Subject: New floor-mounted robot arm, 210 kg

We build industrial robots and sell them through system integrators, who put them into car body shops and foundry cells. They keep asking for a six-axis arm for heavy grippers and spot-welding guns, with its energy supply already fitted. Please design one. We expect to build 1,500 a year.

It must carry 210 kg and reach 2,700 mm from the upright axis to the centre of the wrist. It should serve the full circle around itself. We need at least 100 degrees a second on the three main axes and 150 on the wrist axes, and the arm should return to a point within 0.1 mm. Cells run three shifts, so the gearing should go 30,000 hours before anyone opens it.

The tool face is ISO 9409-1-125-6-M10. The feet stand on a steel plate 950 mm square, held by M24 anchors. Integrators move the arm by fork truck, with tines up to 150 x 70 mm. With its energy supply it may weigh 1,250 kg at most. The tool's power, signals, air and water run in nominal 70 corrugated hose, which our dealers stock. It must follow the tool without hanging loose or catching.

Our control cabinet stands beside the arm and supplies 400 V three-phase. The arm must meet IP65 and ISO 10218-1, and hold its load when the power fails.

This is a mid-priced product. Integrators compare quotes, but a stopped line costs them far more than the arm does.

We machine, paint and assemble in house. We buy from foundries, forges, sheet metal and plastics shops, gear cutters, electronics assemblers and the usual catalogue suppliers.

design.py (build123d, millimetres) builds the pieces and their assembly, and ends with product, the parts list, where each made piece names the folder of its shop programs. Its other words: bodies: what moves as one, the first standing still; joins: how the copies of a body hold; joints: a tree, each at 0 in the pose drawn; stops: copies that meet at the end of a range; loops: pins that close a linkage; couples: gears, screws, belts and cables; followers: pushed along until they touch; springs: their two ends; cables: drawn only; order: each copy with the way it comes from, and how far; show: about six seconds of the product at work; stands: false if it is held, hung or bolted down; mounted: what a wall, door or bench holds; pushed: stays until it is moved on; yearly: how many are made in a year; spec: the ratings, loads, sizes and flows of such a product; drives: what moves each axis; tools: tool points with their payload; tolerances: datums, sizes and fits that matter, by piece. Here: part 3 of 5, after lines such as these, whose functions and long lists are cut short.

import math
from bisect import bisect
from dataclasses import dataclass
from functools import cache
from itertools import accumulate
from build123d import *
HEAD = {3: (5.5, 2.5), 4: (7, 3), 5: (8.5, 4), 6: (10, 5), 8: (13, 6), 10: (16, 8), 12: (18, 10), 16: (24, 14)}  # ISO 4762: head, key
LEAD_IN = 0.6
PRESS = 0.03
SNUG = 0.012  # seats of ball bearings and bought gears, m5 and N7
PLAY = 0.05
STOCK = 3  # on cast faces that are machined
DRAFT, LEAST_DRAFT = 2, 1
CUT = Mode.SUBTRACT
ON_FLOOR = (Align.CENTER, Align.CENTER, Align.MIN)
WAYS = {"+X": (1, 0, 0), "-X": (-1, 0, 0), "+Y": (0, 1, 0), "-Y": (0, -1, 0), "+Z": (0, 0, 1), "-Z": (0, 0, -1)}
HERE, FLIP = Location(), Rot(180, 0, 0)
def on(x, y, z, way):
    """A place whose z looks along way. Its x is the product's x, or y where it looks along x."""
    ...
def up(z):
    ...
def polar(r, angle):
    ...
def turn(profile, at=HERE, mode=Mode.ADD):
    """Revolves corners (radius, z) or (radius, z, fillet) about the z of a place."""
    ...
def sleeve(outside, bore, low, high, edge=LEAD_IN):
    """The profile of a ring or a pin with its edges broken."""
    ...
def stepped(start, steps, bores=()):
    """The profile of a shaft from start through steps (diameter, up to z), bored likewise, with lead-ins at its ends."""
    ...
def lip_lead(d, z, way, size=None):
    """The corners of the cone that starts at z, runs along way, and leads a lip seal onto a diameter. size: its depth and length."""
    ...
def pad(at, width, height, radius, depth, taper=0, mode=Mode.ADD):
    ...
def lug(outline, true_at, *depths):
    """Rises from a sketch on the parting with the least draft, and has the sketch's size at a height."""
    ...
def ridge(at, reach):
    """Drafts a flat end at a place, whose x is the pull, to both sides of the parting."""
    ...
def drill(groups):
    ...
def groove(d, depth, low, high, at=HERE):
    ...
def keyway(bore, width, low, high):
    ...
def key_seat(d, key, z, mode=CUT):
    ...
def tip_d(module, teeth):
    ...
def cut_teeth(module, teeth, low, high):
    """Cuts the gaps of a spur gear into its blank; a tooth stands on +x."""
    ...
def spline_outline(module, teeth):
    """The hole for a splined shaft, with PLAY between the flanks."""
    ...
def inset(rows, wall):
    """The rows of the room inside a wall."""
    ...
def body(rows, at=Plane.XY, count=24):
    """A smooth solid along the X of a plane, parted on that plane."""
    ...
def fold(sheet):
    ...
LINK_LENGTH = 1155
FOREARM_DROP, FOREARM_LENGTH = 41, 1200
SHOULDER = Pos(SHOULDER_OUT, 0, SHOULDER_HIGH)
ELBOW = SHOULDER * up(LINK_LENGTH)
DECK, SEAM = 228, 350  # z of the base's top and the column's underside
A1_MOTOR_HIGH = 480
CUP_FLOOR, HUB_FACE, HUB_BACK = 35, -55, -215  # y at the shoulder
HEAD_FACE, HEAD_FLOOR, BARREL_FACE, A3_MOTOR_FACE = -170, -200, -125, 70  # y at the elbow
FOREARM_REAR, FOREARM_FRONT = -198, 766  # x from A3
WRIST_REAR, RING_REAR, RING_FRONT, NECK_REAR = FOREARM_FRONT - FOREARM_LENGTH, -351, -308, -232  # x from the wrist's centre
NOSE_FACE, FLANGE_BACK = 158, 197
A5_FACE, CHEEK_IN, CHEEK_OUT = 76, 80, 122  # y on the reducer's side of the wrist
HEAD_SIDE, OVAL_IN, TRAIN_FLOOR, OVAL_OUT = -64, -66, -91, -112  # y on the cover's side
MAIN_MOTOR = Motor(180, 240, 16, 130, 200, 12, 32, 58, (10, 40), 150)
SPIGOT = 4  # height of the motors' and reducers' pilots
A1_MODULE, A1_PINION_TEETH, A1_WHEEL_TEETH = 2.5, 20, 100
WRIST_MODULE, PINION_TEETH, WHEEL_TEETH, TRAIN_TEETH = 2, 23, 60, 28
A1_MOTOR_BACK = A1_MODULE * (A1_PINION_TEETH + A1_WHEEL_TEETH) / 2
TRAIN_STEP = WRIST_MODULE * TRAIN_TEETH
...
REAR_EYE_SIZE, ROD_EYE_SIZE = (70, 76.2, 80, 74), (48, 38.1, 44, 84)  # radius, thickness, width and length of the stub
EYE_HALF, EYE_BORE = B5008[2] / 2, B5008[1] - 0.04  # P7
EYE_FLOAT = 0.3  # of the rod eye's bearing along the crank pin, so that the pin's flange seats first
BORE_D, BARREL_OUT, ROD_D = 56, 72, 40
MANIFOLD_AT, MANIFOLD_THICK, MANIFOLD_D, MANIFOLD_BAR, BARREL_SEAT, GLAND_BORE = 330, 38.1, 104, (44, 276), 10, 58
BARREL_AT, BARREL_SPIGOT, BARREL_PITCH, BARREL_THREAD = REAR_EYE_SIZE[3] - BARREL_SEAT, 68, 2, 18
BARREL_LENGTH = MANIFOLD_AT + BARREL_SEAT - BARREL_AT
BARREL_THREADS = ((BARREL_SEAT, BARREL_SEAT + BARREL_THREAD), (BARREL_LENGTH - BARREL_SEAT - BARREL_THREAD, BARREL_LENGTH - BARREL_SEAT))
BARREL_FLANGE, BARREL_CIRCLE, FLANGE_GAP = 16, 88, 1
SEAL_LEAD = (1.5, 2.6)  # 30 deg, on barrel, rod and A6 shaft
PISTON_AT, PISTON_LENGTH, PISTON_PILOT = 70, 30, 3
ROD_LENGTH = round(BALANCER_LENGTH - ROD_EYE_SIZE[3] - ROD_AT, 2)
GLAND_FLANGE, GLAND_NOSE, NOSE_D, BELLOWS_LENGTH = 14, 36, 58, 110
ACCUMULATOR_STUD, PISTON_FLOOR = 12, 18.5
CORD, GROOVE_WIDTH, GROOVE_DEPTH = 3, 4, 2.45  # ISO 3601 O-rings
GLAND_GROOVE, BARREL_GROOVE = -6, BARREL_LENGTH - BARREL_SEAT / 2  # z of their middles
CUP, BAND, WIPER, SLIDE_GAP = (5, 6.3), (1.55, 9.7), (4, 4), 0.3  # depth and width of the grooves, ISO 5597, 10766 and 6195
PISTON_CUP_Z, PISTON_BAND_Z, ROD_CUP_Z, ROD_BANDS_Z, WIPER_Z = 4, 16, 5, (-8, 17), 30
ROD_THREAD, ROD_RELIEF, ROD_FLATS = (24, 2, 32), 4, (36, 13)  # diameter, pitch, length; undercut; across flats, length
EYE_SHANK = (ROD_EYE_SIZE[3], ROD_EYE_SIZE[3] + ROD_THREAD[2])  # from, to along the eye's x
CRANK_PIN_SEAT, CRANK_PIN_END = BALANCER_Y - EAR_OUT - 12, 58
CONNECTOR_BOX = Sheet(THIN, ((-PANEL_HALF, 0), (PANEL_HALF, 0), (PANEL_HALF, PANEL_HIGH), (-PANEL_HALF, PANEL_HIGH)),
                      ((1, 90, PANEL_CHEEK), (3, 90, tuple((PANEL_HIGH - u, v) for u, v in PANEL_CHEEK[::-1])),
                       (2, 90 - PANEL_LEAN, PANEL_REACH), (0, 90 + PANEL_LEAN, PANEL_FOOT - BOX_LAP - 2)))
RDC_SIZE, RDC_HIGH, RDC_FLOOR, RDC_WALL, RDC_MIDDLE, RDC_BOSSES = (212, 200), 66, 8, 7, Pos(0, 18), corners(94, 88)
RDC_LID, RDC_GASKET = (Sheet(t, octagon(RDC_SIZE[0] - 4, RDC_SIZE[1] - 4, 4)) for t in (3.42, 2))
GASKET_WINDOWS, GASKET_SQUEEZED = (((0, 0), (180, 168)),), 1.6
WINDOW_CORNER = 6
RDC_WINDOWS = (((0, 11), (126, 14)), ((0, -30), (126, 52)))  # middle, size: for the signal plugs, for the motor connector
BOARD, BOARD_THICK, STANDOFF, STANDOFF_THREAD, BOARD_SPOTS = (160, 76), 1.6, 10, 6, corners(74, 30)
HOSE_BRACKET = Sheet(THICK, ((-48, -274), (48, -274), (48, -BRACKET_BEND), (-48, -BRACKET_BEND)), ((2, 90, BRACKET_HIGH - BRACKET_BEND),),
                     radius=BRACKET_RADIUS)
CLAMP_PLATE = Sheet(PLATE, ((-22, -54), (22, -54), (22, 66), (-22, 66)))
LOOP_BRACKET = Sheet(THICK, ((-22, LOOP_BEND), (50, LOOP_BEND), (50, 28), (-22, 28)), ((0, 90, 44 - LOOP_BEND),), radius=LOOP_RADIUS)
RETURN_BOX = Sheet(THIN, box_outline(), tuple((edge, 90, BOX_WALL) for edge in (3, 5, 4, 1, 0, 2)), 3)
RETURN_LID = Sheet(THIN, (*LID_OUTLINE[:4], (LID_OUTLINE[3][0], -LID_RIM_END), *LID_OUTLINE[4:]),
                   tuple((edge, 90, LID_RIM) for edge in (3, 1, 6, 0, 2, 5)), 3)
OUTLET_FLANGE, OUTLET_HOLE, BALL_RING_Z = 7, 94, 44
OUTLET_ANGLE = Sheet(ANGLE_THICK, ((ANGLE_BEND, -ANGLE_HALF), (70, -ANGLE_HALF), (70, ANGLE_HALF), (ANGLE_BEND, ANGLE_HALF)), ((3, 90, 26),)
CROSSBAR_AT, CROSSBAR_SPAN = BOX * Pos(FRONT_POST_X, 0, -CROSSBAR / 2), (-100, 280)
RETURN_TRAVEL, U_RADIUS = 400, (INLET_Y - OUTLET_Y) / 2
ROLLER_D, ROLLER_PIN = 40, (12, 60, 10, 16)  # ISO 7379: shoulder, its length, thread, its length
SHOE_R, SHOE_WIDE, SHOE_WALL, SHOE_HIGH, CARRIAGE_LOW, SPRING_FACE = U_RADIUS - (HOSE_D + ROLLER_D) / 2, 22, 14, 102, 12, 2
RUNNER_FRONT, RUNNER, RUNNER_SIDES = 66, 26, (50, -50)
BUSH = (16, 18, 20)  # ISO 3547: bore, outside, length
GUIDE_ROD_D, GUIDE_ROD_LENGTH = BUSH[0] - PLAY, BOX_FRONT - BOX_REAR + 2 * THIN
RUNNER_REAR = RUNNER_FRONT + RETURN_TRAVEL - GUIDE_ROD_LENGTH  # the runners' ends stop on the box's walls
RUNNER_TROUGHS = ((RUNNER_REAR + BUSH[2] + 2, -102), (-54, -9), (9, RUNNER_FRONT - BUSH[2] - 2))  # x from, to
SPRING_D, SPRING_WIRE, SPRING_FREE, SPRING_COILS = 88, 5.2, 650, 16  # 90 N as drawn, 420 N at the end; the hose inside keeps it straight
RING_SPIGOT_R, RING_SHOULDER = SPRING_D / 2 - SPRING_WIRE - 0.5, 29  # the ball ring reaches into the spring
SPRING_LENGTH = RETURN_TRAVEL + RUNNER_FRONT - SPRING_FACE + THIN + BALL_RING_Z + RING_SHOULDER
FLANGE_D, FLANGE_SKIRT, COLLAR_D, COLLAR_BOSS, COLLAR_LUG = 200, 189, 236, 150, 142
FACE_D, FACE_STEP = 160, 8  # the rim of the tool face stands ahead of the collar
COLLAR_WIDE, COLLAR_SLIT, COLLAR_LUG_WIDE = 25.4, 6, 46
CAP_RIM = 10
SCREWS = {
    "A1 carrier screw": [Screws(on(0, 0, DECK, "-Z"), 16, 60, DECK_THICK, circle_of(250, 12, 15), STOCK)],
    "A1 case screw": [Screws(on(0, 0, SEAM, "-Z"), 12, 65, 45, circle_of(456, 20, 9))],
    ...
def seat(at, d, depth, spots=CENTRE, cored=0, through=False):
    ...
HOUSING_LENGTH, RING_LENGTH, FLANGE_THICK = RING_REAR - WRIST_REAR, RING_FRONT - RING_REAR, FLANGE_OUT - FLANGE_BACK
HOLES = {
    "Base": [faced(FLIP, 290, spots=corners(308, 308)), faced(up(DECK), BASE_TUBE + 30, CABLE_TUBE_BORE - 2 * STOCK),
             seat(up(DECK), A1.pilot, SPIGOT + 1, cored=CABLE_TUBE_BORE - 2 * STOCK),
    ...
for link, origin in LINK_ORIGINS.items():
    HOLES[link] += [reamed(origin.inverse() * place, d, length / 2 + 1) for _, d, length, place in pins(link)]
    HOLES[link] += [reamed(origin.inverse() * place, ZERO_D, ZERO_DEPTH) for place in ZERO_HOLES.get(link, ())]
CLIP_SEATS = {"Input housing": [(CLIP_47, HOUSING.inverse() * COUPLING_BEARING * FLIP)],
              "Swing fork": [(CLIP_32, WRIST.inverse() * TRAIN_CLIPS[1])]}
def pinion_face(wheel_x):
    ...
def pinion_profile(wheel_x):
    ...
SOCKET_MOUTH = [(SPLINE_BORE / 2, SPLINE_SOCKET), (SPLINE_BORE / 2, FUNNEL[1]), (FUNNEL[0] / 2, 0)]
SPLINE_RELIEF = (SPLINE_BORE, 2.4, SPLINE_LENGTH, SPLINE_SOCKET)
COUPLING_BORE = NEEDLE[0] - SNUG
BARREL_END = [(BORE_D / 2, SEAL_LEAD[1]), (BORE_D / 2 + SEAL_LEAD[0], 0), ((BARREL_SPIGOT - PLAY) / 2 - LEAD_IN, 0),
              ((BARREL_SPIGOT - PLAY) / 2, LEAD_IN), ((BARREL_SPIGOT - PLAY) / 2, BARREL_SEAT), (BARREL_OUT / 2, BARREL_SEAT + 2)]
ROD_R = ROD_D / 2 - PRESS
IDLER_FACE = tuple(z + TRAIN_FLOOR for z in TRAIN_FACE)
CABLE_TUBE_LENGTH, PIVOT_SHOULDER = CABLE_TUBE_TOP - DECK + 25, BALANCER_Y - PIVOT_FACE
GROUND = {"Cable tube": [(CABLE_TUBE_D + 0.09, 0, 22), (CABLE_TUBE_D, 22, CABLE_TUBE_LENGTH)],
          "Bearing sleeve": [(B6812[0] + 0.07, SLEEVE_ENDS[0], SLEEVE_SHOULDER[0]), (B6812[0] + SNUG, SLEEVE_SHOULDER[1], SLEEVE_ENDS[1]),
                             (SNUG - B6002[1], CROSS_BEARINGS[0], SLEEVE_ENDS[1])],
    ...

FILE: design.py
def ground_pin(name, between=(), bores=()):
    """The profile of a pin from one ground end, through the steps between, to the other."""
    (first, start, shoulder), (last, _, end) = GROUND[name][:2]
    return stepped(start, [(first, shoulder), *between, (last, end)], bores)


def both_ends(end, length):
    return [*end, *((r, length - z) for r, z in end[::-1])]


def led_in(profile, d, z, way, size=None):
    """A profile whose corner or chamfer at z on a diameter gives way to a lip seal's lead-in cone."""
    there = [k for k, (r, high) in enumerate(profile) if math.hypot(r - d / 2, high - z) < 1.1 * LEAD_IN]
    return list(dict.fromkeys([*profile[:there[0]], *lip_lead(d, z, way, size), *profile[there[-1] + 1:]]))


PROFILES = {
    "Cable tube": led_in(ground_pin("Cable tube", bores=[(CABLE_TUBE_BORE, CABLE_TUBE_LENGTH)]), CABLE_TUBE_D, CABLE_TUBE_LENGTH, -1),
    "A1 pinion": stepped(SLEEVE_FROM, [(69, A1_JOURNAL[0]), (B6212[0] + SNUG, A1_JOURNAL[1]), (tip_d(A1_MODULE, A1_PINION_TEETH), A1_PINION_FACE[1])],
                         [(PINION_BORE, KEYWAY_RELIEF[2] + 1), (20, A1_PINION_FACE[1])]),
    "A4 pinion": pinion_profile(A4_WHEEL_X),
    "A5 pinion": pinion_profile(A5_WHEEL_X),
    "A4 wheel": sleeve(tip_d(WRIST_MODULE, WHEEL_TEETH), A4_SLEEVE_D, 0, WHEEL_WIDTH),
    "A5 wheel": sleeve(tip_d(WRIST_MODULE, WHEEL_TEETH), A5_WHEEL_BORE, 0, WHEEL_WIDTH),
    "Pinion spacer": sleeve(25, B32004[0] + 0.2, 0, PINION_RIB - SHIM, 0.3),
    "Tube spacer": sleeve(39.5, B6007[0] + 0.2, 0, -LARGE_MITRE.back - TUBE_BEARINGS[1] - TUBE_RACE[2], 0.3),
    "A5 tube": led_in(stepped(0, [(A5_WHEEL_BORE + PRESS, WHEEL_SHOULDER), (TUBE_BODY, TUBE_JOURNAL), (B6007[0] + SNUG, TUBE_COLLAR[0]),
                                  (NECK_SEAL[0], TUBE_COLLAR[1]), (B6007[0] + SNUG, TUBE_LENGTH)],
                              [(SHAFT_SEAL[1], SHAFT_SEAL[2] + 0.5), (TUBE_BORE, TUBE_LENGTH - NEEDLE[2]), (NEEDLE_SEAT, TUBE_LENGTH)]),
                      NECK_SEAL[0], TUBE_COLLAR[1], -1),
    "A6 shaft": led_in(stepped(0, [(d, high) for d, _, high in GROUND["A6 shaft"]]), SHAFT_SEAL[0], A6_SHAFT_BODY[1], -1, SEAL_LEAD),
    "A6 coupling": led_in(ground_pin("A6 coupling", bores=[(COUPLING_BORE, COUPLING_LENGTH)]), COUPLING_D, 0, 1)[:-2]
    + [(COUPLING_BORE / 2, SPLINE_SOCKET), *SOCKET_MOUTH[:2], (COUPLING_FUNNEL / 2, 0)],
    "Shaft socket": stepped(0, [(COUPLING_D, DRIVE_SHAFT_IN), (DRIVE_SEAT_D + PLAY, COUPLING_LENGTH)])[:-1]
    + [(0, DRIVE_SHAFT_IN), (SPLINE_BORE / 2, DRIVE_SHAFT_IN), *SOCKET_MOUTH[1:]],
    "Barrel": both_ends(BARREL_END, BARREL_LENGTH),
    "Piston rod": [(0, 0), (ROD_R - SEAL_LEAD[0], 0), (ROD_R, SEAL_LEAD[1]), (ROD_R, ROD_LENGTH - LEAD_IN), (ROD_R - LEAD_IN, ROD_LENGTH),
                   (0, ROD_LENGTH)],

    "Rod eye": [(0, EYE_SHANK[0]), (ROD_THREAD[0] / 2, EYE_SHANK[0]), *sleeve(ROD_THREAD[0], 0, *EYE_SHANK, 1.5)[2:5]],
    **dict.fromkeys(("Rear flange", "Front flange"), sleeve(MANIFOLD_D, BARREL_OUT, 0, BARREL_FLANGE)),
    "Gear ring": sleeve(TUBE_D, A4.body, 0, RING_LENGTH),
    "Cross shaft": stepped(SMALL_MITRE.front, [(SMALL_MITRE.bore, SMALL_MITRE.back), (B6002[0] + SNUG, CROSS_JOURNAL), (20, TRAIN_FACE[0]),
                                               (tip_d(WRIST_MODULE, TRAIN_TEETH), TRAIN_FACE[1])]),
    "Cross spacer": led_in(sleeve(CROSS_SEAL[0], B6002[0] + PRESS, 0, CROSS_SPACER, 0.3), CROSS_SEAL[0], 0, 1),
    "Mitre spacer": [(10, 0), *sleeve(20, B6002[0] + 0.2, 0, CROSS_BEARINGS[0] - SMALL_MITRE.back)[2:6], (B6002[0] / 2 + 0.1, 0)],
    "Bearing sleeve": ground_pin("Bearing sleeve", [(65, SLEEVE_SHOULDER[1])], [(26, CROSS_BEARINGS[0]), (B6002[1] - SNUG, SLEEVE_ENDS[1])]),
    "Idler pin": ground_pin("Idler pin", [(20, IDLER_BEARING_Z)]),
    "Idler gear": stepped(IDLER_FACE[0], [(tip_d(WRIST_MODULE, TRAIN_TEETH), IDLER_FACE[1])],
                          [(27, IDLER_BEARING_Z), (B6002[1] - SNUG, IDLER_FACE[1])]),
    "A5 cap": [(A5.flange / 2, 0), (A5.flange / 2, CAP_RIM - 1), (A5.flange / 2 - 1, CAP_RIM), (100, CAP_RIM), (99, 24), (88, 35), (60, 40), (0, 40),
               (0, 30), (82, 30), (A5.body / 2 - 3, 20), (A5.body / 2 - 3, 9), (A5.body / 2, 9), (A5.body / 2, LEAD_IN), (A5.body / 2 + LEAD_IN, 0)],
    "Tool flange": [*sleeve(FLANGE_D, 0, FLANGE_SKIRT - FLANGE_BACK, FLANGE_THICK - FACE_STEP, 1)[:4], (FACE_D / 2, FLANGE_THICK - FACE_STEP),
                    (FACE_D / 2, FLANGE_THICK - 1), (FACE_D / 2 - 1, FLANGE_THICK), (41, FLANGE_THICK), (40, FLANGE_THICK - 1),
                    (40, FLANGE_THICK - 8), (0, FLANGE_THICK - 8), (0, SPIGOT + 1), (A6.pilot / 2, SPIGOT + 1), (A6.pilot / 2, LEAD_IN),
                    (A6.pilot / 2 + LEAD_IN, 0), (90, 0), (90, FLANGE_SKIRT - FLANGE_BACK)],
    "Piston": stepped(0, [(BORE_D - SLIDE_GAP, PISTON_LENGTH)], [(26, PISTON_FLOOR), (16.5, PISTON_LENGTH - PISTON_PILOT), (ROD_D, PISTON_LENGTH)]),
    "Gland": stepped(-12, [(GLAND_BORE - PLAY, 0), (MANIFOLD_D, GLAND_FLANGE), (NOSE_D, GLAND_NOSE)],
                     [(ROD_D + SLIDE_GAP, WIPER_Z + 2), (ROD_D + 4, GLAND_NOSE)]),
    "Pivot pin": ground_pin("Pivot pin", [(56, -EYE_HALF - 4), (48, -EYE_HALF)]),
    "Pivot plate": sleeve(48, 0, 0, 8),
    "Crank pin": stepped(-CRANK_PIN_END, [(B5008[0] - PRESS, EYE_HALF), (48, EYE_HALF + 8), (50 - PRESS, CRANK_PIN_SEAT), (78, CRANK_PIN_SEAT + 8)]),
    "Crank spacer": sleeve(48, B5008[0] + 0.2, 0, EYE_GAP / 2 + 1 - EYE_HALF - EYE_FLOAT),
    "Outlet socket": [*sleeve(126, 0, 0, OUTLET_FLANGE)[:4], (54, OUTLET_FLANGE), (54, 56), (47, 90), (39, 90), (38, 89), (38, BALL_RING_Z + 44),
                      (46, BALL_RING_Z + 32),
                      (46, 1), (OUTLET_HOLE / 2, 0)],
    "Ball ring": [(RING_SPIGOT_R - LEAD_IN, 0), (RING_SPIGOT_R, LEAD_IN), (RING_SPIGOT_R, RING_SHOULDER), (45.7, RING_SHOULDER), (45.7, 32.45),
                  (40, 41), (38, 41), (36, 33), (36, 8), (37, 0)],
    "Post": ground_pin("Post"),
    "Hose roller": sleeve(ROLLER_D, ROLLER_PIN[0] + 0.3, 0, ROLLER_PIN[1] - 0.5),
}


def ring_groove(d, way, middle):
    return d, way * GROOVE_DEPTH, middle - GROOVE_WIDTH / 2, middle + GROOVE_WIDTH / 2


def seal_groove(d, way, size, z):
    return d, way * size[0], z, z + size[1]


# Grooves for seals and circlips, and behind teeth and threads: diameter of the face, depth (outward is positive), from, to
GROOVES = {"Piston": [seal_groove(BORE_D, -1, CUP, PISTON_CUP_Z), seal_groove(BORE_D, -1, BAND, PISTON_BAND_Z)],
           "Gland": [ring_groove(GLAND_BORE, -1, GLAND_GROOVE), seal_groove(ROD_D, 1, CUP, ROD_CUP_Z),
                     *(seal_groove(ROD_D, 1, BAND, z) for z in ROD_BANDS_Z), seal_groove(ROD_D, 1, WIPER, WIPER_Z)],
           "Barrel": [ring_groove(BARREL_SPIGOT, -1, BARREL_GROOVE),
                      *((BARREL_OUT, -1.5, z, z + 4) for z in (BARREL_THREADS[0][1], BARREL_THREADS[1][0] - 4))],
           "A1 pinion": [(tip_d(A1_MODULE, A1_PINION_TEETH), -6, A1_PINION_FACE[0] - 20, A1_PINION_FACE[0]),
                         (MAIN_MOTOR.shaft, (KEYWAY_RELIEF[0] - MAIN_MOTOR.shaft) / 2, *KEYWAY_RELIEF[1:])],
           **dict.fromkeys(("A4 pinion", "A5 pinion"), [CLIP_20.groove_under(PINION_BEARING_Z - SHIM),
                                                        (B32004[0], -2.3, SPLINE_LENGTH, SPLINE_LENGTH + SPLINE_NECK)]),
           "Shaft socket": [SPLINE_RELIEF], "A6 coupling": [SPLINE_RELIEF, CLIP_30.groove_at(COUPLING_SHOULDER + B6906[2])],
           "A5 tube": [CLIP_35.groove_under(TUBE_BEARINGS[0] - TUBE_REAR)], "A6 shaft": [CLIP_15.groove_under(MITRE_SHIM_Z)],
           "Rod eye": [(ROD_THREAD[0], -1.5, EYE_SHANK[0], EYE_SHANK[0] + ROD_RELIEF)],
           "Bearing sleeve": [CLIP_32.groove_at(CROSS_JOURNAL + SHIM)], "Idler gear": [CLIP_32.groove_at(IDLER_CLIP_Z)],
           "Idler pin": [CLIP_15.groove_at(IDLER_CLIP_Z)]}
# Module, teeth, from, to
TEETH = {"A1 pinion": (A1_MODULE, A1_PINION_TEETH, *A1_PINION_FACE),
         "A4 pinion": (WRIST_MODULE, PINION_TEETH, *pinion_face(A4_WHEEL_X)), "A5 pinion": (WRIST_MODULE, PINION_TEETH, *pinion_face(A5_WHEEL_X)),
         "A4 wheel": (WRIST_MODULE, WHEEL_TEETH, 0, WHEEL_WIDTH), "A5 wheel": (WRIST_MODULE, WHEEL_TEETH, 0, WHEEL_WIDTH),
         "Cross shaft": (WRIST_MODULE, TRAIN_TEETH, *TRAIN_FACE), "Idler gear": (WRIST_MODULE, TRAIN_TEETH, *IDLER_FACE)}
# Bore, key's width, from, to
KEYWAYS = {"A1 pinion": [(MAIN_MOTOR.shaft, MAIN_MOTOR.key[0], SLEEVE_FROM, MAIN_MOTOR.shaft_length)],
           "A4 wheel": [(A4_SLEEVE_D, WHEEL_KEY[0], 0, WHEEL_WIDTH)], "A5 wheel": [(A5_WHEEL_BORE, WHEEL_KEY[0], 0, WHEEL_WIDTH)],
           "A6 coupling": [(NEEDLE[0], SMALL_KEY[0], SPLINE_SOCKET, COUPLING_LENGTH)]}
# Shaft's diameter, key, z of its middle
KEY_SEATS = {"A5 tube": [(A5_WHEEL_BORE, WHEEL_KEY, WHEEL_SHOULDER - WHEEL_KEY[1] / 2 - 1), (B6007[0], TUBE_KEY, TUBE_LENGTH - TUBE_KEY_IN)],
             "A6 shaft": [(NEEDLE[0], SMALL_KEY, z) for z in (SMALL_KEY_IN, A6_SHAFT_LENGTH - SMALL_KEY_IN)],
             "Cross shaft": [(B6002[0], SMALL_KEY, SMALL_MITRE.front + SMALL_KEY_IN)]}


# ================================================================ castings


def base_plan(row, wall=0):
    z, middle, corner, side = row
    middle, corner, side = middle - wall, corner - wall, side - wall
    with BuildSketch(Plane.XY.offset(z)) as plan:
        with BuildLine():
            for s in (1, -1):
                ThreePointArc((s * corner, -side), (s * middle, 0), (s * corner, side))
                Line((corner, s * side), (-corner, s * side))
        make_face()
        fillet(plan.vertices(), 36 - wall)
    return plan.sketch


def base_window(wall=0):
    with BuildPart() as window:
        for z, half in ((WINDOW_SILL - wall, 108 + wall), (DECK, 70 + wall)):
            with BuildSketch(Plane.XY.offset(z)):
                with Locations((BASE_TUBE / 2 + 14 - 2 * wall, 0)):
                    RectangleRounded(300, 2 * half, 20, align=(Align.MIN, Align.CENTER))
        loft()
    return window.part


@cache
def base_skin():
    with BuildPart() as skin:
        loft([base_plan(BASE_LOW), base_plan(BASE_TOP)])
        fillet(skin.edges().group_by(Axis.Z)[-1], 16)
        with BuildSketch(Plane.XY.offset(-STOCK)) as feet:
            with PolarLocations(0, 4):
                Polygon((BASE_HALF, FOOT_CORNER - 25), (BASE_HALF, FOOT_CORNER + 20), (FOOT_CORNER + 20, BASE_HALF), (FOOT_CORNER - 25, BASE_HALF),
                        (195, 372), (345, 205), align=None)
            fillet(feet.vertices(), 24)
        extrude(amount=FOOT_HIGH + STOCK, dir=(0, 0, 1), taper=DRAFT)
        turn([(0, 180), (BASE_TUBE / 2 + 12, 180), (BASE_TUBE / 2 + 8, DECK + STOCK), (0, DECK + STOCK)])
        with BuildSketch(Plane.XZ) as tower:
            Polygon((TOWER_REAR, SKIRT_LOW + 6), (-200, SKIRT_LOW + 6), (-200, BASE_TOP[0] + 6), (TOWER_FRONT + 4, BASE_TOP[0] + 6),
                    (TOWER_FRONT, TOWER_TOP + STOCK), (TOWER_REAR + 8, TOWER_TOP + STOCK), align=None)
            fillet(tower.vertices().filter_by_position(Axis.Y, BASE_TOP[0], DECK), 5)
        extrude(amount=TOWER_HALF, both=True)
    return skin.part


@cache
def base_casting():
    with BuildPart() as room:
        loft([base_plan(BASE_LOW, BASE_WALL + 2), base_plan((BASE_TOP[0] - BASE_WALL, *BASE_TOP[1:]), BASE_WALL)])
        Cylinder(BASE_TUBE_BORE / 2 + BASE_WALL + 2, DECK, align=ON_FLOOR, mode=CUT)
        add(base_window(BASE_WALL), mode=CUT)
        for side in (1, -1):
            pad(on(-BASE_HALF, side * (FORK_Y + 20), FORK_Z + 20, "+X"), FORK_POCKET[0] + 58, FORK_POCKET[1] + 58, 29, 2 * BASE_HALF, mode=CUT)
    with BuildPart() as casting:
        add(base_skin())
        add([room.part, base_window()], mode=CUT)
        turn([(0, 0), (BASE_TUBE_BORE / 2, 0), (BASE_TUBE_BORE / 2 - 6, DECK - DECK_THICK - STOCK, 4),
              (CABLE_TUBE_BORE / 2 - STOCK, DECK - DECK_THICK - STOCK),
              (CABLE_TUBE_BORE / 2 - STOCK, DECK + STOCK), (0, DECK + STOCK)], mode=CUT)
        for side in (1, -1):
            pad(on(-BASE_HALF, side * FORK_Y, FORK_Z, "+X"), *FORK_POCKET, 20, 2 * BASE_HALF, mode=CUT)
        pad(on(0, 0, CABLE_DOOR_Z, "-X"), *CABLE_DOOR, 30, BASE_HALF, mode=CUT)
        pad(on(TOWER_FRONT - BASE_WALL, 0, TOWER_ROOM_Z, "-X"), *TOWER_ROOM, 16, 100, mode=CUT)
        pad(STOP * up(STOCK), *(side - 2 * STOCK for side in STOP_POCKET), STOP_CORNER, TOWER_TOP, mode=CUT)
        pad(STOP * Pos(STOP_BODY[0], 0, STOP_LIP), 2 * STOP_BODY[0], STOP_NOSE[1] + 2 * (STOP_TRAVEL + 22), 2, TOWER_TOP, mode=CUT)
        turn(sleeve(2 * LUG_REACH + 12, 0, STOP.position.Z + STOP_LIP, SEAM, 0), mode=CUT)
    return casting.part


@cache
def column_skin():
    with BuildPart() as skin:
        add(body(TRUNK, Plane.XZ))
        ridge(on(TRUNK[0][0] + 2, 0, PIVOT_Z, "-X"), 220)
        turn([(0, SEAM - STOCK), (A1.flange / 2, SEAM - STOCK), (A1.flange / 2, FOOT_SHOULDER, 24), (130, FOOT_CROWN, 120), (0, FOOT_CROWN)])
        turn([(0, -STOCK), (DRUM_D / 2 - 0.3, -STOCK), (DRUM_D / 2 - 0.1, 0), (DRUM_D / 2 - 6, DRUM_WIDE, 26), (0, DRUM_WIDE)], SHOULDER * on(0, 0, 0, "+Y"))
        turn([(0, 0), (66, 0), (58, STOCK - PIVOT_FACE), (0, STOCK - PIVOT_FACE)], on(PIVOT_X, 0, PIVOT_Z, "-Y"))
        pad(on(BOX_PAD_AT[0], 0, BOX_PAD_AT[2], "+Y"), BOX_PAD[0] + 12, BOX_PAD[1] + 12, 24, BOX_PAD_AT[1], taper=DRAFT)
        pad(on(*DOOR_RIB_AT, "-Y"), *DOOR_RIB, DRAFT)
        pad(on(BRACKET_X, 0, BRACKET_Z, "-Y"), 110, 60, 14, -BRACKET_Y, taper=DRAFT)
        with BuildSketch(Plane(A2.at)) as horn:
            Polygon((190, -5), (264, -5), (256, 36), (178, 108), (160, 100), align=None)
            fillet(horn.vertices().sort_by(Axis.X)[-2], 50)
        lug(horn.sketch, -A2_LUG_Y, BUFFER[1] / 2 + 1 - A2_LUG_Y, -40)
        with BuildSketch(Plane(REAR_HORN * on(-4, -REAR_HORN.position.Y, -REAR_HORN_THICK / 2, "-Y"))) as horn:
            RectangleRounded(68, REAR_HORN_THICK, 4)
        lug(horn.sketch, -REAR_HORN.position.Y, 122)
        with BuildSketch(Plane(A2.at)) as horn:
            SlotCenterPoint((-165, 135), (-200, 170), 86)
        lug(horn.sketch, 16, -32)
        turn([(0, STOCK), (HUB_ROOM / 2, STOCK), (HUB_ROOM / 2 + 10, 250), (0, 250)], SHOULDER * on(0, 0, 0, "-Y"), CUT)
        turn([(0, CUP_FLOOR + STOCK), (CUP_D / 2, CUP_FLOOR + STOCK, 6), (CUP_D / 2 + 12, 250), (0, 250)], SHOULDER * on(0, 0, 0, "+Y"), CUT)
        turn([(0, -50), (A2_CORE / 2 + 2, -50), (A2_CORE / 2, 0), (A2_CORE / 2 + 2, 50), (0, 50)], A2.at, CUT)
    return skin.part


@cache
def column_room():
    with BuildPart() as room:
        add(body(TRUNK_ROOM, Plane.XZ, 18))
        with BuildSketch(Plane.XY.offset(560)) as well:
            Polygon(*WELL, align=None)
            fillet(well.vertices(), 40)
        extrude(amount=300)
        turn([(0, 130), (50, 130), (50, 240), (0, 240)], on(PIVOT_X, 0, PIVOT_Z, "-Y"), CUT)
        turn([(0, 120), (PIVOT_CORE / 2 + 2, 120), (PIVOT_CORE / 2 - 0.6, 260), (0, 260)], on(PIVOT_X, 0, PIVOT_Z, "-Y"))
        split(bisect_by=Plane.XY.offset(COLUMN_FLOOR))
        turn([(0, -250), (HUB_ROOM / 2 + 24, -250), (HUB_ROOM / 2 + 16, CUP_FLOOR), (CUP_D / 2 + 16, CUP_FLOOR), (CUP_D / 2 + 28, 260), (0, 260)],
             SHOULDER * on(0, 0, 0, "+Y"), CUT)
        pad(on(-A1_MOTOR_BACK, 0, OIL_ROOM_TOP, "+Z"), MAIN_MOTOR.side, MAIN_MOTOR.side, 24, A1_MOTOR_HIGH + STOCK - OIL_ROOM_TOP, mode=CUT)
        for depth in (240, -20):
            pad(HOSE_DOOR_AT, *HOSE_DOOR, 46, depth, LEAST_DRAFT)
        pad(on(*DOOR_RIB_AT, "-Y"), *DOOR_RIB, DRAFT, CUT)
        pad(on(*BOX_PAD_AT, "+Y") * up(-170), *(side + 6 for side in BOX_DOOR), 27, 210, LEAST_DRAFT)
    return room.part


def pinion_room():
    ledge = A1_MOTOR_HIGH - A1_JOURNAL[1] + STOCK
    with BuildPart() as room:
        turn([(0, OIL_ROOM_TOP - 10), (32, OIL_ROOM_TOP - 10), (32, ledge - 12), (48, ledge - 10), (48, ledge), (52, ledge),
              (52, A1_MOTOR_HIGH + 10), (0, A1_MOTOR_HIGH + 10)], Pos(-A1_MOTOR_BACK, 0))
    return room.part


def foot_room():
    with BuildPart() as room:
        turn([(0, SEAM - STOCK), (OIL_ROOM_D / 2 + 2, SEAM - STOCK), (OIL_ROOM_D / 2, OIL_ROOM_TOP, 4), (CABLE_TUBE_D / 2 + 4, OIL_ROOM_TOP),
              (CABLE_TUBE_D / 2 + 4, COLUMN_FLOOR + 10), (0, COLUMN_FLOOR + 10)])
    return room.part


@cache
def column_casting():
    with BuildPart() as casting:
        add(column_skin())
        for room in (column_room(), pinion_room(), foot_room()):
            add(room, mode=CUT)
    return casting.part


LINK_PLANE = Plane((0, 0, 0), x_dir=(0, 0, 1), z_dir=(1, 0, 0))


@cache
def link_skin():
    with BuildPart() as skin:
        add(body(LINK, LINK_PLANE, 44))
        ridge(up(LINK[-1][0] - 0.1), 300)
        turn([(0, -HUB_FACE - STOCK), (HUB_R, -HUB_FACE - STOCK), (HUB_R + 2, 10 - HUB_BACK), (0, 10 - HUB_BACK)], on(0, 0, 0, "-Y"))
        turn([(0, -HEAD_FACE - STOCK), (HEAD_R - 12, -HEAD_FACE - STOCK), (HEAD_R - 7, 215), (0, 215)], on(0, 0, LINK_LENGTH, "-Y"))
        with BuildPart() as ear:
            with BuildSketch(Plane(on(0, EAR_IN, 0, "-Y"))):
                SlotCenterPoint((30 - CRANK, 50), (-CRANK, 0), 2 * EAR_R)
            extrude(amount=EAR_IN - EAR_OUT)
            fillet(ear.edges().filter_by(Plane.XZ), 12)
        pad(Rot(0, -A2_LUG_ANGLE, 0) * on(HUB_R - 20, A2_LUG_Y, 0, "+X"), 56, 50, 10, 72, taper=DRAFT)
        with BuildSketch(Plane(up(LINK_LENGTH) * Rot(0, HEAD_LUG_ANGLE, 0) * on(0, -200, -A3_BUFFER_R, "+Y"))) as stop:
            Trapezoid(*HEAD_LUG[:2], 90 - HEAD_LUG_ANGLE, rotation=180)
            fillet(stop.vertices(), HEAD_LUG[2])
        extrude(stop.sketch, HEAD_LUG[3], taper=LEAST_DRAFT)
        with BuildLine() as floor:
            ThreePointArc(*[(0, y - FLUTE_R, z) for z, y in FLUTE])
        with BuildSketch(Plane(floor.line @ 0, x_dir=(1, 0, 0), z_dir=floor.line % 0)) as cutter:
            Circle(FLUTE_R)
        sweep(cutter.sketch, floor.line, mode=CUT)
        for z, y in CLAMP_PADS:
            pad(on(0, y + 26, z, "-Y"), 140, 52, 12, 26)
    return skin.part


@cache
def link_room():
    with BuildPart() as room:
        add(body(inset(LINK[:10], LINK_WALL), LINK_PLANE, 20))
        turn(sleeve(2 * HUB_R - 8, 0, 0, -HUB_BACK, 0), on(0, 0, 0, "-Y"), CUT)
        turn(sleeve(2 * HEAD_R, 0, 0, STOCK - HEAD_FLOOR, 0), on(0, 0, LINK_LENGTH, "-Y"), CUT)
        turn(sleeve(2 * EAR_R + 32, 0, 0, 420, 0), on(-CRANK, 0, 22, "-Y"), CUT)
    return room.part


def hood_mouth(start=HUB_BACK):
    with BuildPart() as room:
        with BuildSketch(Plane(on(0, start, 0, "-Y"))):
            with BuildLine():
                Spline(*HOOD)
                Polyline(HOOD[-1], (240, -220), (-CRANK, -220), (-CRANK, -EAR_R - 6), (-176, -EAR_R), HOOD[0])
            make_face()
        extrude(amount=280, dir=WAYS["-Y"])
    return room.part


def head_recess():
    with BuildPart() as room:
        turn([(0, STOCK - HEAD_FLOOR), (RECESS_D / 2 - 3, STOCK - HEAD_FLOOR, 4), (RECESS_D / 2 + 8, 380), (0, 380)], on(0, 0, LINK_LENGTH, "-Y"))
        turn(sleeve(RECESS_NOTCH[0], 0, 290, 380, 0), on(0, 0, LINK_LENGTH - RECESS_NOTCH[1] + RECESS_NOTCH[0] / 2, "-Y"))
    return room.part


@cache
def link_casting():
    with BuildPart() as casting:
        add(link_skin())
        add(hood_mouth(), mode=CUT)
        add(link_room(), mode=CUT)
        with BuildSketch(Plane(on(-CRANK, BALANCER_Y, 0, "-Y"))) as gap:
            Polygon((56, -120), (56, 30), (-60, 190), (-120, 190), (-120, -120), align=None)
            fillet(gap.vertices().sort_by_distance((56, 30, 0))[0], 50)
        extrude(amount=EYE_GAP / 2, both=True, mode=CUT)
        turn([(0, 0), (A2.body / 2 - STOCK, 0), (A2.body / 2 - STOCK, A2.length - 1), (A2.body / 2 - 7, A2.length - 1),
              (A2.body / 2 - 8, -A2_ROOM_FLOOR, 8), (0, -A2_ROOM_FLOOR)], on(0, 0, 0, "-Y"), CUT)
        turn([(0, -DISH_FLOOR), (112, -DISH_FLOOR, 60), (140, 1 - HUB_BACK), (0, 1 - HUB_BACK)], on(15, 0, -22, "-Y"), CUT)
        add(head_recess(), mode=CUT)
        pad(HOOD_BOSS, 88, 44, 8, HOOD_BOSS.position.Y - DISH_FLOOR - 2, -DRAFT)
        pad(HEAD_BOSS, 44, 42, 8, HEAD_BOSS.position.Y - HEAD_FLOOR, -DRAFT)
    return casting.part


@cache
def forearm_skin():
    with BuildPart() as skin:
        add(body(FOREARM, Plane.XZ, 20))
        turn([(0, 0), (BARREL_D / 2 + 2, 0), (BARREL_D / 2 - 3, STOCK - BARREL_FACE), (0, STOCK - BARREL_FACE)], on(0, 0, 0, "-Y"))
        pad(on(0, 0, 0, "+Y"), MAIN_MOTOR.side + 12, MAIN_MOTOR.side + 12, 26, A3_MOTOR_FACE + STOCK, taper=DRAFT)
        pad(ELBOW.inverse() * HATCH * up(STOCK), *HATCH_PAD, 20, -40, -DRAFT)
        turn([(0, 0), (TOP_LUG_D / 2 + 2, 0), (TOP_LUG_D / 2, TOP_LUG_WIDE, 6), (0, TOP_LUG_WIDE)], on(0, 0, TOP_LUG_Z, "-Y"))
        pad(on(REAR_POST_X, 0, 100, "+Z"), 44, 112, 14, BOX_LOW - 100)
        pad(on(FRONT_POST_X, 0, 80, "+Z"), 46, 112, 14, BOX_LOW - CROSSBAR - 80)
        pad(on(HARNESS_X, 0, 70, "+Z"), 44, 44, 8, HARNESS_SEAT - 70)
        pad(ELBOW.inverse() * ARM_HOSE_CLAMP * Pos(0, 14, -44), 44, 76, 10, 44)
        with BuildSketch(Plane.XZ) as horn:
            Polygon(polar(160, -8), polar(242, -8), polar(236, 11), polar(242, 30), polar(160, 30), align=None)
        lug(horn.sketch, -A3_BUFFER_Y, -A3_LUG_FACE)
        turn([(0, 0), (BARREL_D / 2 + 6, 0), (BARREL_D / 2 + 8, 50), (0, 50)], on(0, BARREL_FACE - STOCK, 0, "-Y"), CUT)
    return skin.part


@cache
def forearm_room():
    with BuildPart() as room:
        with BuildSketch(Plane.XZ) as keel:
            Polygon(*KEEL_ROOM, align=None)
            fillet(keel.vertices().sort_by(Axis.Y)[-1], 300)
        extrude(amount=KEEL_ROOM_WIDE / 2, both=True)
        fillet(room.edges().filter_by(Plane.XZ).filter_by_position(Axis.X, KEEL_ROOM[0][0] + 1, KEEL_ROOM[1][0] - 1), 46)
        turn(BELLY_ROOM, Pos(TUBE_FROM, 0, -FOREARM_DROP) * Rot(0, 10, 0) * on(0, 0, 0, "-X"))
        turn([(0, 0), (60, 0, 12), (60, 130, 12), (0, 130)], on(120, -36, 38, "+X") * Rot(7, 0, 0))
        turn([(0, TUBE_FROM - 24), (TUBE_ROOM_D / 2 - 16, TUBE_FROM - 24), (TUBE_ROOM_D / 2, TUBE_FROM - 4),
              (TUBE_ROOM_D / 2, FOREARM_FRONT - FOREARM_FLANGE),
              (0, FOREARM_FRONT - FOREARM_FLANGE)], on(0, 0, -FOREARM_DROP, "+X"))
        turn(sleeve(BARREL_D - 16, 0, -OIL_WALL[1], 140, 0), on(0, 0, 0, "-Y"), CUT)
        pad(on(0, A3_MOTOR_FACE - 36, 0, "+Y"), MAIN_MOTOR.side, MAIN_MOTOR.side, 24, 50, mode=CUT)
        pad(on(FRONT_POST_X + 45, 0, 78, "+Z"), 150, 60, 20, 80, mode=CUT)
        turn(sleeve(TUBE_MOUTH, 0, -60, 20, 0), on(FOREARM_FRONT, 0, -FOREARM_DROP, "+X"))
        pad(ELBOW.inverse() * HATCH * up(-60), *(side + 2 for side in HATCH_DOOR), 20, 90, LEAST_DRAFT)
        for motor in (A3_MOTOR, A4_MOTOR, A5_MOTOR):
            turn([(0, -30), (MOTOR_CORE / 2 - 0.5, -30), (MOTOR_CORE / 2 + 1, 40), (0, 40)], ELBOW.inverse() * motor)
    return room.part

def barrel_room():
    with BuildPart() as room:
        turn([(0, -OIL_WALL[0]), (A3.body / 2 - 8, -OIL_WALL[0], 3), (A3.body / 2 - STOCK, STOCK - BARREL_FACE),
              (A3.body / 2 - 6, 165), (0, 165)], on(0, 0, 0, "-Y"))
        pad(on(0, OIL_WALL[0] - 4, 0, "-Y"), *OIL_CHANNEL, 5, OIL_WALL[0] - 4 - OIL_CHANNEL_END)
    return room.part


@cache
def forearm_casting():
    with BuildPart() as casting:
        add(forearm_skin())
        add([forearm_room(), barrel_room()], mode=CUT)
    return casting.part


@cache
def wrist_body_skin():
    with BuildPart() as skin:
        turn(sleeve(NECK_FLANGE_D, 0, -STOCK, NECK_FLANGE + 2, 0), on(NECK_REAR, 0, 0, "+X"))
        ridge(on(NECK_REAR + NECK_FLANGE + 1.8, 0, 0, "+X") * Rot(0, 0, 90), NECK_FLANGE_D)
        turn([(0, NECK_REAR), (NECK_D / 2, NECK_REAR), (NECK_D / 2, NECK_REAR + NECK_FLANGE), (WAIST_D / 2, -120, 300), (WAIST_D / 2, 0), (0, 0)],
             on(0, 0, 0, "+X"))
        turn([(0, HEAD_SIDE - STOCK), (40, HEAD_SIDE - STOCK), (42, HEAD_SIDE + 1), (WRIST_HEAD_D / 2, HEAD_SIDE + 3, 12),
              (WRIST_HEAD_D / 2, A5_FACE + STOCK), (0, A5_FACE + STOCK)], on(0, 0, 0, "+Y"))
        fillet(skin.edges().filter_by(GeomType.BSPLINE).sort_by_distance((-WRIST_HEAD_D / 2, WAIST_D / 2, 0))[0], NECK_BLEND)
    return skin.part


@cache
def wrist_body_room():
    with BuildPart() as room:
        turn([(0, -80), (26, -80), (26, -51), (WRIST_ROOM_D / 2, -51, 6), (WRIST_ROOM_D / 2, 51, 6), (A5.pilot / 2 - STOCK, 51),
              (A5.pilot / 2 - STOCK, 90), (0, 90)], on(0, 0, 0, "+Y"))
        turn([(0, NECK_REAR - 20), (21, NECK_REAR - 20), (21, NECK_ROOM_REAR), (44, NECK_ROOM_REAR + 4, 6), (38, -120), (38, -107, 6), (21, -101),
              (21, -75), (29, -74), (29, 0), (0, 0)], on(0, 0, 0, "+X"))
    return room.part


def oval(y, share=1.0):
    upper = [(OVAL_MIDDLE + (x - OVAL_MIDDLE) * (1 + 2 * share) / 3, z * share) for x, z in OVAL]
    with BuildSketch(Plane(on(0, y, 0, "-Y"))) as outline:
        with BuildLine():
            Spline(*upper, *[(x, -z) for x, z in upper[-2:0:-1]], periodic=True)
        make_face()
    return outline.sketch


WEB = [(30, 82, 120, -112, 112, 6), (75, 81, 120, -103, 103, 6), (115, 60, 114, -88, 88, 5),
       (155, 20, 92, -68, 68, 3)]  # x; y from, to; z from, to; fullness


@cache
def fork_skin():
    with BuildPart() as skin:
        turn([(0, CHEEK_IN - 1), (CHEEK_D / 2, CHEEK_IN - 1, 8), (CHEEK_D / 2, CHEEK_OUT + STOCK), (0, CHEEK_OUT + STOCK)], on(0, 0, 0, "+Y"))
        extrude(oval(OVAL_IN + 1), OVAL_IN + 1 - OVAL_OUT + STOCK, dir=WAYS["-Y"])
        for y, way in ((CHEEK_IN, "-Y"), (OVAL_IN, "+Y")):
            ridge(on(0, y, 0, way) * Rot(0, 0, 90), CHEEK_D)
        turn([(0, 60), (54, 60), (60, 100, 30), (A6.flange / 2, 139, 12), (A6.flange / 2, NOSE_FACE + STOCK), (0, NOSE_FACE + STOCK)],
             on(0, 0, 0, "+X"))
        add(body(WEB, count=8))
        pad(on(105, OVAL_IN - 10, 0, "+Y"), 80, 96, 20, 170)
        for side in (1, -1):
            turn([(0, 0), (WAIST_D / 2 + BLEND_RELIEF, 0), (WAIST_D / 2 + 2, 112), (NECK_D / 2 + 2, 208), (0, 208)],
                 Rot(0, side * (A5_RANGE + 0.5), 0) * on(0, 0, 0, "-X"), CUT)
    return skin.part


def fork_rooms():
    """For the wrist's head and the A5 reducer, for the last mitre gears, and for the spur train."""
    with BuildPart() as head:
        turn([(0, OVAL_IN - 1.5), (WRIST_HEAD_D / 2 + 3, OVAL_IN - 1.5), (WRIST_HEAD_D / 2 + 3, A5_FACE - 16), (A5.body / 2 - STOCK, A5_FACE - 4),
              (A5.body / 2 - STOCK, 140), (0, 140)], on(0, 0, 0, "+Y"))
    with BuildPart() as nose:
        with BuildSketch(Plane.XZ):
            SlotCenterPoint((A6_APEX + 20, 0), (A6_APEX, 0), GEAR_ROOM[1])
        extrude(amount=GEAR_ROOM[0] / 2, both=True)
    with BuildPart() as train:
        with BuildSketch(Plane(on(0, TRAIN_FLOOR - STOCK, 0, "-Y"))):
            SlotCenterPoint((TRAIN_STEP, 0), (0, 0), TRAIN_CORE)
        extrude(amount=TRAIN_FLOOR - OVAL_OUT)
        for x, d, start in ((0, TRAIN_CORE, -OVAL_IN - 10), (A6_APEX, 22, GEAR_ROOM[0] / 2 - 10)):
            turn(sleeve(d, 0, start, -OVAL_OUT, 0), on(x, 0, 0, "-Y"))
    return head.part, nose.part, train.part


@cache
def fork_casting():
    with BuildPart() as casting:
        add(fork_skin())
        for room in fork_rooms():
            add(room, mode=CUT)
    return casting.part


@cache
def cover_casting():
    with BuildPart() as casting:
        loft([oval(OVAL_OUT - high, share) for high, share in COVER_CROWN])
        loft([oval(OVAL_OUT - high, share) for high, share in COVER_ROOM], mode=CUT)
    return casting.part


@cache
def wrist_body_casting():
    with BuildPart() as casting:
        add(wrist_body_skin())
        add(wrist_body_room(), mode=CUT)
    return casting.part


def housing_casting():
    with BuildPart() as casting:
        turn([(0, -STOCK), (TUBE_D / 2 + 1, -STOCK), (TUBE_D / 2 - 0.6, HOUSING_LENGTH + STOCK), (70, HOUSING_LENGTH + STOCK),
              (68, GEAR_FLOOR - WRIST_REAR, 3), (0, GEAR_FLOOR - WRIST_REAR)])
    return casting.part


@cache
def resolver_casting():
    top = RDC_HIGH + STOCK
    with BuildPart() as casting:
        pad(RDC_MIDDLE * up(-STOCK), *RDC_SIZE, 12, top + STOCK, DRAFT)
        with BuildSketch(Plane(RDC_MIDDLE * up(top) * FLIP)) as mouth:
            inside = Rectangle(*(side - 2 * RDC_WALL for side in RDC_SIZE))
            with Locations(*inside.vertices()):
                Rectangle(24, 24, mode=CUT)
            fillet(mouth.vertices(), 5)
        extrude(amount=top - RDC_FLOOR, taper=DRAFT, mode=CUT)
    return casting.part


def carriage_casting():
    lean, inner, outer = RUNNER * math.tan(math.radians(DRAFT)), SHOE_R - SHOE_WIDE / 2, SHOE_R + SHOE_WIDE / 2
    with BuildPart() as casting:
        turn([(inner, 0), (outer, 0), (outer - lean, RUNNER), (inner + lean, RUNNER)])
        split(bisect_by=Plane.YZ, keep=Keep.BOTTOM)
        near, far = -U_RADIUS - SPRING_D / 2 - 10, outer + 1
        pad(Pos(0, (near + far) / 2), SHOE_WALL, far - near, 5, SHOE_HIGH, taper=DRAFT)
        for y in RUNNER_SIDES:
            pad(Pos((RUNNER_REAR + RUNNER_FRONT) / 2, y), RUNNER_FRONT - RUNNER_REAR + 2 * STOCK, RUNNER + 6, 2, RUNNER, taper=DRAFT)
            pad(Pos(-38, math.copysign(71, y)), 26, 18, 4, RUNNER, taper=DRAFT)  # fills the wedge between runner and shoe
            for rear, front in RUNNER_TROUGHS:
                pad(Pos((rear + front) / 2, y, RUNNER) * FLIP, front - rear, BUSH[0] + 5, 2, RUNNER - 4, DRAFT, CUT)
    return casting.part


# ================================================================ made pieces


def machined(casting, name):
    """A casting with its faces, seats and holes cut."""
    with BuildPart() as piece:
        add(casting)
        drill(HOLES[name])
        for clip, place in CLIP_SEATS.get(name, ()):
            groove(*clip.groove_at(0), place)
    return piece.part


@cache
def turned(name, profile=None):
    """A round piece with its grooves, teeth, keyways and holes."""
    with BuildPart() as piece:
        turn(profile or PROFILES[name])
        for sizes in GROOVES.get(name, ()):
            groove(*sizes)
        if name in TEETH:
            cut_teeth(*TEETH[name])
        for way in KEYWAYS.get(name, ()):
            keyway(*way)
        for key in KEY_SEATS.get(name, ()):
            key_seat(*key)
        drill(HOLES.get(name, ()))
    return piece.part


@cache
def folded(sheet, name, windows=()):
    with BuildPart() as piece:
        fold(sheet)
        for middle, size in windows:
            pad(Pos(*middle), *size, WINDOW_CORNER, sheet.t, mode=CUT)
        drill(HOLES[name])
    return piece.part


def splined_pinion(name):
    with BuildPart() as piece:
        add(turned(name))
        cut_teeth(*SPLINE, 0, SPLINE_LENGTH)
    return piece.part


@cache
def splined_socket(name):
    with BuildPart() as piece:
        add(turned(name))
        with BuildSketch():
            Polygon(*spline_outline(*SPLINE), align=None)
        extrude(amount=SPLINE_LENGTH, mode=CUT)
    return piece.part


def stop_outline():
    with BuildSketch() as outline:
        Rectangle(*STOP_BODY)
        Rectangle(*STOP_NOSE, align=(Align.MIN, Align.CENTER))
        fillet(outline.vertices().sort_by_distance((0, 0, 0))[2:], 3)
        fillet(outline.vertices().sort_by_distance((0, 0, 0))[:2], STOP_CORNER + 1)
    return outline.sketch


def eye_outline(size):
    radius, _, width, length = size
    with BuildSketch() as outline:
        Circle(radius)
        Rectangle(length, width, align=(Align.MIN, Align.CENTER))
        fillet(outline.vertices().filter_by_position(Axis.X, 0, radius - 1), 10)
    return outline.sketch


def eye(size, name):
    with BuildPart() as piece:
        extrude(eye_outline(size), size[1] / 2, both=True)
        drill(HOLES[name])
    return piece.part


def manifold_outline():
    with BuildSketch() as outline:
        Circle(MANIFOLD_D / 2)
        RectangleRounded(*MANIFOLD_BAR, 6)
        fillet([corner for corner in outline.vertices() if 1 < abs(corner.Y) < MANIFOLD_D / 2], 12)
    return outline.sketch


def collar_outline():
    with BuildSketch() as outline:
        Circle(COLLAR_D / 2)
        with Locations((0, (COLLAR_BOSS - COLLAR_LUG) / 2)):
            RectangleRounded(COLLAR_LUG_WIDE, COLLAR_BOSS + COLLAR_LUG, 3)
        fillet([corner for corner in outline.vertices() if 1 < abs(corner.Y) < COLLAR_D / 2], 9)
    return outline.sketch


def make_base():
    with BuildPart() as piece:
        add(machined(base_casting(), "Base"))
        pad(STOP, *STOP_POCKET, STOP_CORNER, TOWER_TOP, mode=CUT)
    return piece.part


def make_column():
    return machined(column_casting(), "Column")


def make_link_arm():
    return machined(link_casting(), "Link arm")


def make_forearm():
    return machined(forearm_casting(), "Forearm")


def make_input_housing():
    return machined(housing_casting(), "Input housing")


def make_wrist_body():
    with BuildPart() as piece:
        add(wrist_body_casting())
        turn(sleeve(NECK_FLANGE_D + 10, NECK_D + 2, NECK_FLANGE - 1, NECK_FLANGE + 2, 0), on(NECK_REAR, 0, 0, "+X"), CUT)
        drill(HOLES["Wrist body"])
    return piece.part


def make_swing_fork():
    return machined(fork_casting(), "Swing fork")


def make_oval_cover():
    return machined(cover_casting(), "Oval cover")


def make_cable_tube():
    return turned("Cable tube")


def make_a1_pinion():
    return turned("A1 pinion")


def make_a4_pinion():
    return splined_pinion("A4 pinion")


def make_a5_pinion():
    return splined_pinion("A5 pinion")


def make_a4_wheel():
    return turned("A4 wheel")


def make_a5_wheel():
    return turned("A5 wheel")


def make_pinion_spacer():
    return turned("Pinion spacer")


def make_tube_spacer():
    return turned("Tube spacer")


def make_bearing_retainer():
    return ring(*RETAINER)


def make_a6_coupling():
    return splined_socket("A6 coupling")


def make_shaft_socket():
    return splined_socket("Shaft socket")


def make_rear_flange():
    return turned("Rear flange")


def make_front_flange():
    return turned("Front flange")


def make_gear_ring():
    return turned("Gear ring")


def make_cross_shaft():
    return turned("Cross shaft")


def make_cross_spacer():
    return turned("Cross spacer")


def make_mitre_spacer():
    return turned("Mitre spacer")


def make_bearing_sleeve():
    return turned("Bearing sleeve")


def make_idler_pin():
    return turned("Idler pin")


def make_idler_gear():
    return turned("Idler gear")


def make_a5_cap():
    return turned("A5 cap")


def make_tool_flange():
    return turned("Tool flange")


def make_piston():
    return turned("Piston")


def make_gland():
    return turned("Gland")


def make_pivot_pin():
    return turned("Pivot pin")


def make_pivot_plate():
    return turned("Pivot plate")


def make_crank_pin():
    return turned("Crank pin")


def make_crank_spacer():
    return turned("Crank spacer")


def make_outlet_socket():
    return turned("Outlet socket")


def make_ball_ring():
    return turned("Ball ring")


def make_post():
    return turned("Post")


def make_connector_box():
    return folded(CONNECTOR_BOX, "Connector box")


def make_resolver_box():
    with BuildPart() as piece:
        add(machined(resolver_casting(), "Resolver box"))
        for middle, size in RDC_WINDOWS:
            pad(Pos(*middle), *size, WINDOW_CORNER, RDC_FLOOR, mode=CUT)
    return piece.part


def make_lid_gasket():
    return folded(RDC_GASKET, "Lid gasket", GASKET_WINDOWS)


def make_hatch_cover():
    return folded(HATCH_COVER, "Hatch cover")


def make_stop_cover():
    return folded(STOP_COVER, "Stop cover")


def make_outlet_angle():
    return folded(OUTLET_ANGLE, "Outlet angle")


def make_trailing_stop():
    with BuildPart() as piece:
        extrude(stop_outline(), STOP_THICK)
        with Locations((STOP_BODY[0] / 2, 0)):
            Box(STOP_NOSE[0], STOP_BODY[1], STOP_LIP + 3, align=(Align.MIN, Align.CENTER, Align.MIN), mode=CUT)
        drill(HOLES["Trailing stop"])
    return piece.part


def make_resolver_lid():
    return folded(RDC_LID, "Resolver lid")


def make_hose_bracket():
    return folded(HOSE_BRACKET, "Hose bracket")


def make_loop_bracket():
    return folded(LOOP_BRACKET, "Loop bracket")


def make_clamp_plate():
    return folded(CLAMP_PLATE, "Clamp plate")


def make_return_box():
    return folded(RETURN_BOX, "Return box")


def make_return_lid():
    return folded(RETURN_LID, "Return lid")


def make_rear_eye():
    return eye(REAR_EYE_SIZE, "Rear eye")


def make_rod_eye():
    with BuildPart() as shank:
        turn(PROFILES["Rod eye"])
        groove(*GROOVES["Rod eye"][0])
    with BuildPart() as piece:
        add([eye(ROD_EYE_SIZE, "Rod eye"), on(0, 0, 0, "+X") * shank.part])
    return piece.part


def make_drive_shaft():
    end = [(DRIVE_SHAFT_BORE / 2, DRIVE_SEAT + 1), (DRIVE_SEAT_D / 2, DRIVE_SEAT + 1), (DRIVE_SEAT_D / 2, 0), (COUPLING_D / 2, 0)]
    return turned("Drive shaft", tuple(both_ends(end, DRIVE_SHAFT_LENGTH)))


def make_a5_tube():
    return turned("A5 tube")


def make_a6_shaft():
    """Ground to h5 for its needle bearing."""
    return turned("A6 shaft")


def make_barrel():
    return turned("Barrel")


def make_piston_rod():
    across, length = ROD_FLATS
    with BuildPart() as piece:
        add(turned("Piston rod"))
        with Locations(*[(side * (across + ROD_D) / 2, 0, ROD_LENGTH - length) for side in (1, -1)]):
            Box(ROD_D, ROD_D, length, align=ON_FLOOR, mode=CUT)
    return piece.part


def make_manifold():
    with BuildPart() as piece:
        extrude(manifold_outline(), MANIFOLD_THICK)
        drill(HOLES["Manifold"])
    return piece.part


def make_collar():
    with BuildPart() as piece:
        extrude(collar_outline(), COLLAR_WIDE)
        drill([seat(up(COLLAR_WIDE), FLANGE_D, COLLAR_WIDE), *HOLES["Collar"]])
        Box(COLLAR_SLIT, COLLAR_BOSS, COLLAR_WIDE, align=(Align.CENTER, Align.MAX, Align.MIN), mode=CUT)
    return piece.part


def make_crossbar():
    with BuildPart() as piece:
        pad(on(0, CROSSBAR_SPAN[0], 0, "+Y"), CROSSBAR, CROSSBAR, 1, CROSSBAR_SPAN[1] - CROSSBAR_SPAN[0])
        drill(HOLES["Crossbar"])
    return piece.part


def make_carriage():
    return machined(carriage_casting(), "Carriage")


def make_hose_roller():
    return turned("Hose roller")


def make_guide_rod():
    return turned("Guide rod", tuple(sleeve(GUIDE_ROD_D, 0, 0, GUIDE_ROD_LENGTH, 0)))


def make_return_spring():
    return ring(SPRING_D - 2 * SPRING_WIRE, SPRING_D, SPRING_LENGTH)


def make_resolver_board():
    with BuildPart() as piece:
        Box(*BOARD, BOARD_THICK, align=ON_FLOOR)
        with Locations(*BOARD_SPOTS):
            Hole(1.6)
    return piece.part


# ================================================================ bought pieces


def hexagon(across_flats, low, high, mode=Mode.ADD):
    with BuildSketch(Plane.XY.offset(low)) as outline:
        RegularPolygon(across_flats / 2, 6, major_radius=False)
    extrude(outline.sketch, high - low, mode=mode)


@cache
def make_screw(d, length):
    head, key = HEAD[d]
    tip = min(0.12 * d, 0.6)
    with BuildPart() as piece:
        turn([(0, -length), (d / 2 - tip, -length), (d / 2, tip - length), (d / 2, 0), (head / 2, 0), (head / 2, 0.9 * d), (0.44 * head, d), (0, d)])
        hexagon(key, 0.45 * d, d, CUT)
    return piece.part


def screws(name):
    return [place * make_screw(group.d, group.length) for group in SCREWS[name] for place in group.places]


@cache
def ring(bore, outside, width, edge=0):
    with BuildPart() as piece:
        turn(sleeve(outside, bore, 0, width, edge))
    return piece.part


def rolling_row(bore, outside, width, play=0):
    """The outer half of a bearing's row of balls or rollers, which is drawn as one ring."""
    middle, radius = (bore + outside) / 4, 0.14 * (outside - bore) + play
    return [(middle + 0.4 * radius, width / 2 - radius), (middle + radius, width / 2 - 0.4 * radius), (middle + radius, width / 2 + 0.4 * radius),
            (middle + 0.4 * radius, width / 2 + radius)]


@cache
def make_inner_ring(bore, outside, width):
    row, land = rolling_row(bore, outside, width), bore / 2 + 0.16 * (outside - bore)
    with BuildPart() as piece:
        turn([(bore / 2, 0), (land, 0), (land, row[0][1]), *row, (land, row[-1][1]), (land, width), (bore / 2, width)])
    return piece.part


@cache
def make_outer_ring(bore, outside, width):
    row = rolling_row(bore, outside, width, PLAY)
    with BuildPart() as piece:
        turn([(row[0][0], 0), *row, (row[0][0], width), *sleeve(outside, 0, 0, width, 0.3)[3::-1]])
    return piece.part


def cup_raceway(z, play=0):
    return CUP_BORE / 2 + z * math.tan(math.radians(CUP_ANGLE)) - play, z


@cache
def make_taper_cup():
    """Its back is on z = 0."""
    with BuildPart() as piece:
        turn([*sleeve(B32004[1], 0, 0, CUP_WIDTH, 0.3)[:4], cup_raceway(CUP_WIDTH), cup_raceway(0)])
    return piece.part


@cache
def make_taper_cone():
    """With its rollers, which are drawn as one ring."""
    r, width = B32004[0] / 2, B32004[2]
    with BuildPart() as piece:
        turn([(r, 0), (r + 2.5, 0), (r + 2.5, 2), cup_raceway(1, PLAY), cup_raceway(CUP_WIDTH - 1, PLAY), (r + 5.5, CUP_WIDTH), (r + 5.5, width),
              (r, width)])
    return piece.part


def make_idler_bearing_inner():
    return ring(B6002[0], B6002_LAND, B6002[2])


def make_idler_bearing_outer():
    return ring(B6002_LAND + 2 * PLAY, *B6002[1:], 0.3)


@cache
def make_lip_seal(bore, outside, width):
    a, b = bore / 2, outside / 2
    with BuildPart() as piece:
        turn([(b, 0), (b, width), (b - 1.5, width), (b - 1.5, 1.5), (a + 3, 1.5), (a + 2.5, width - 1), (a, width - 1), (a, width - 2.5), (a + 1, 0)])
    return piece.part


def make_twin_seal(bore, outside, width):
    a, b, high = bore / 2, outside / 2, (outside - bore) / 2
    half = [(a + 0.15 * high, 0.4 * width), (a, 0.25 * width), (a, 0.05 * width), (a + 0.35 * high, 0.05 * width), (a + 0.45 * high, 0.35 * width),
            (b - 0.25 * high, 0.35 * width), (b - 0.25 * high, 0), (b, 0)]
    with BuildPart() as piece:
        turn(both_ends(half, width))
    return piece.part
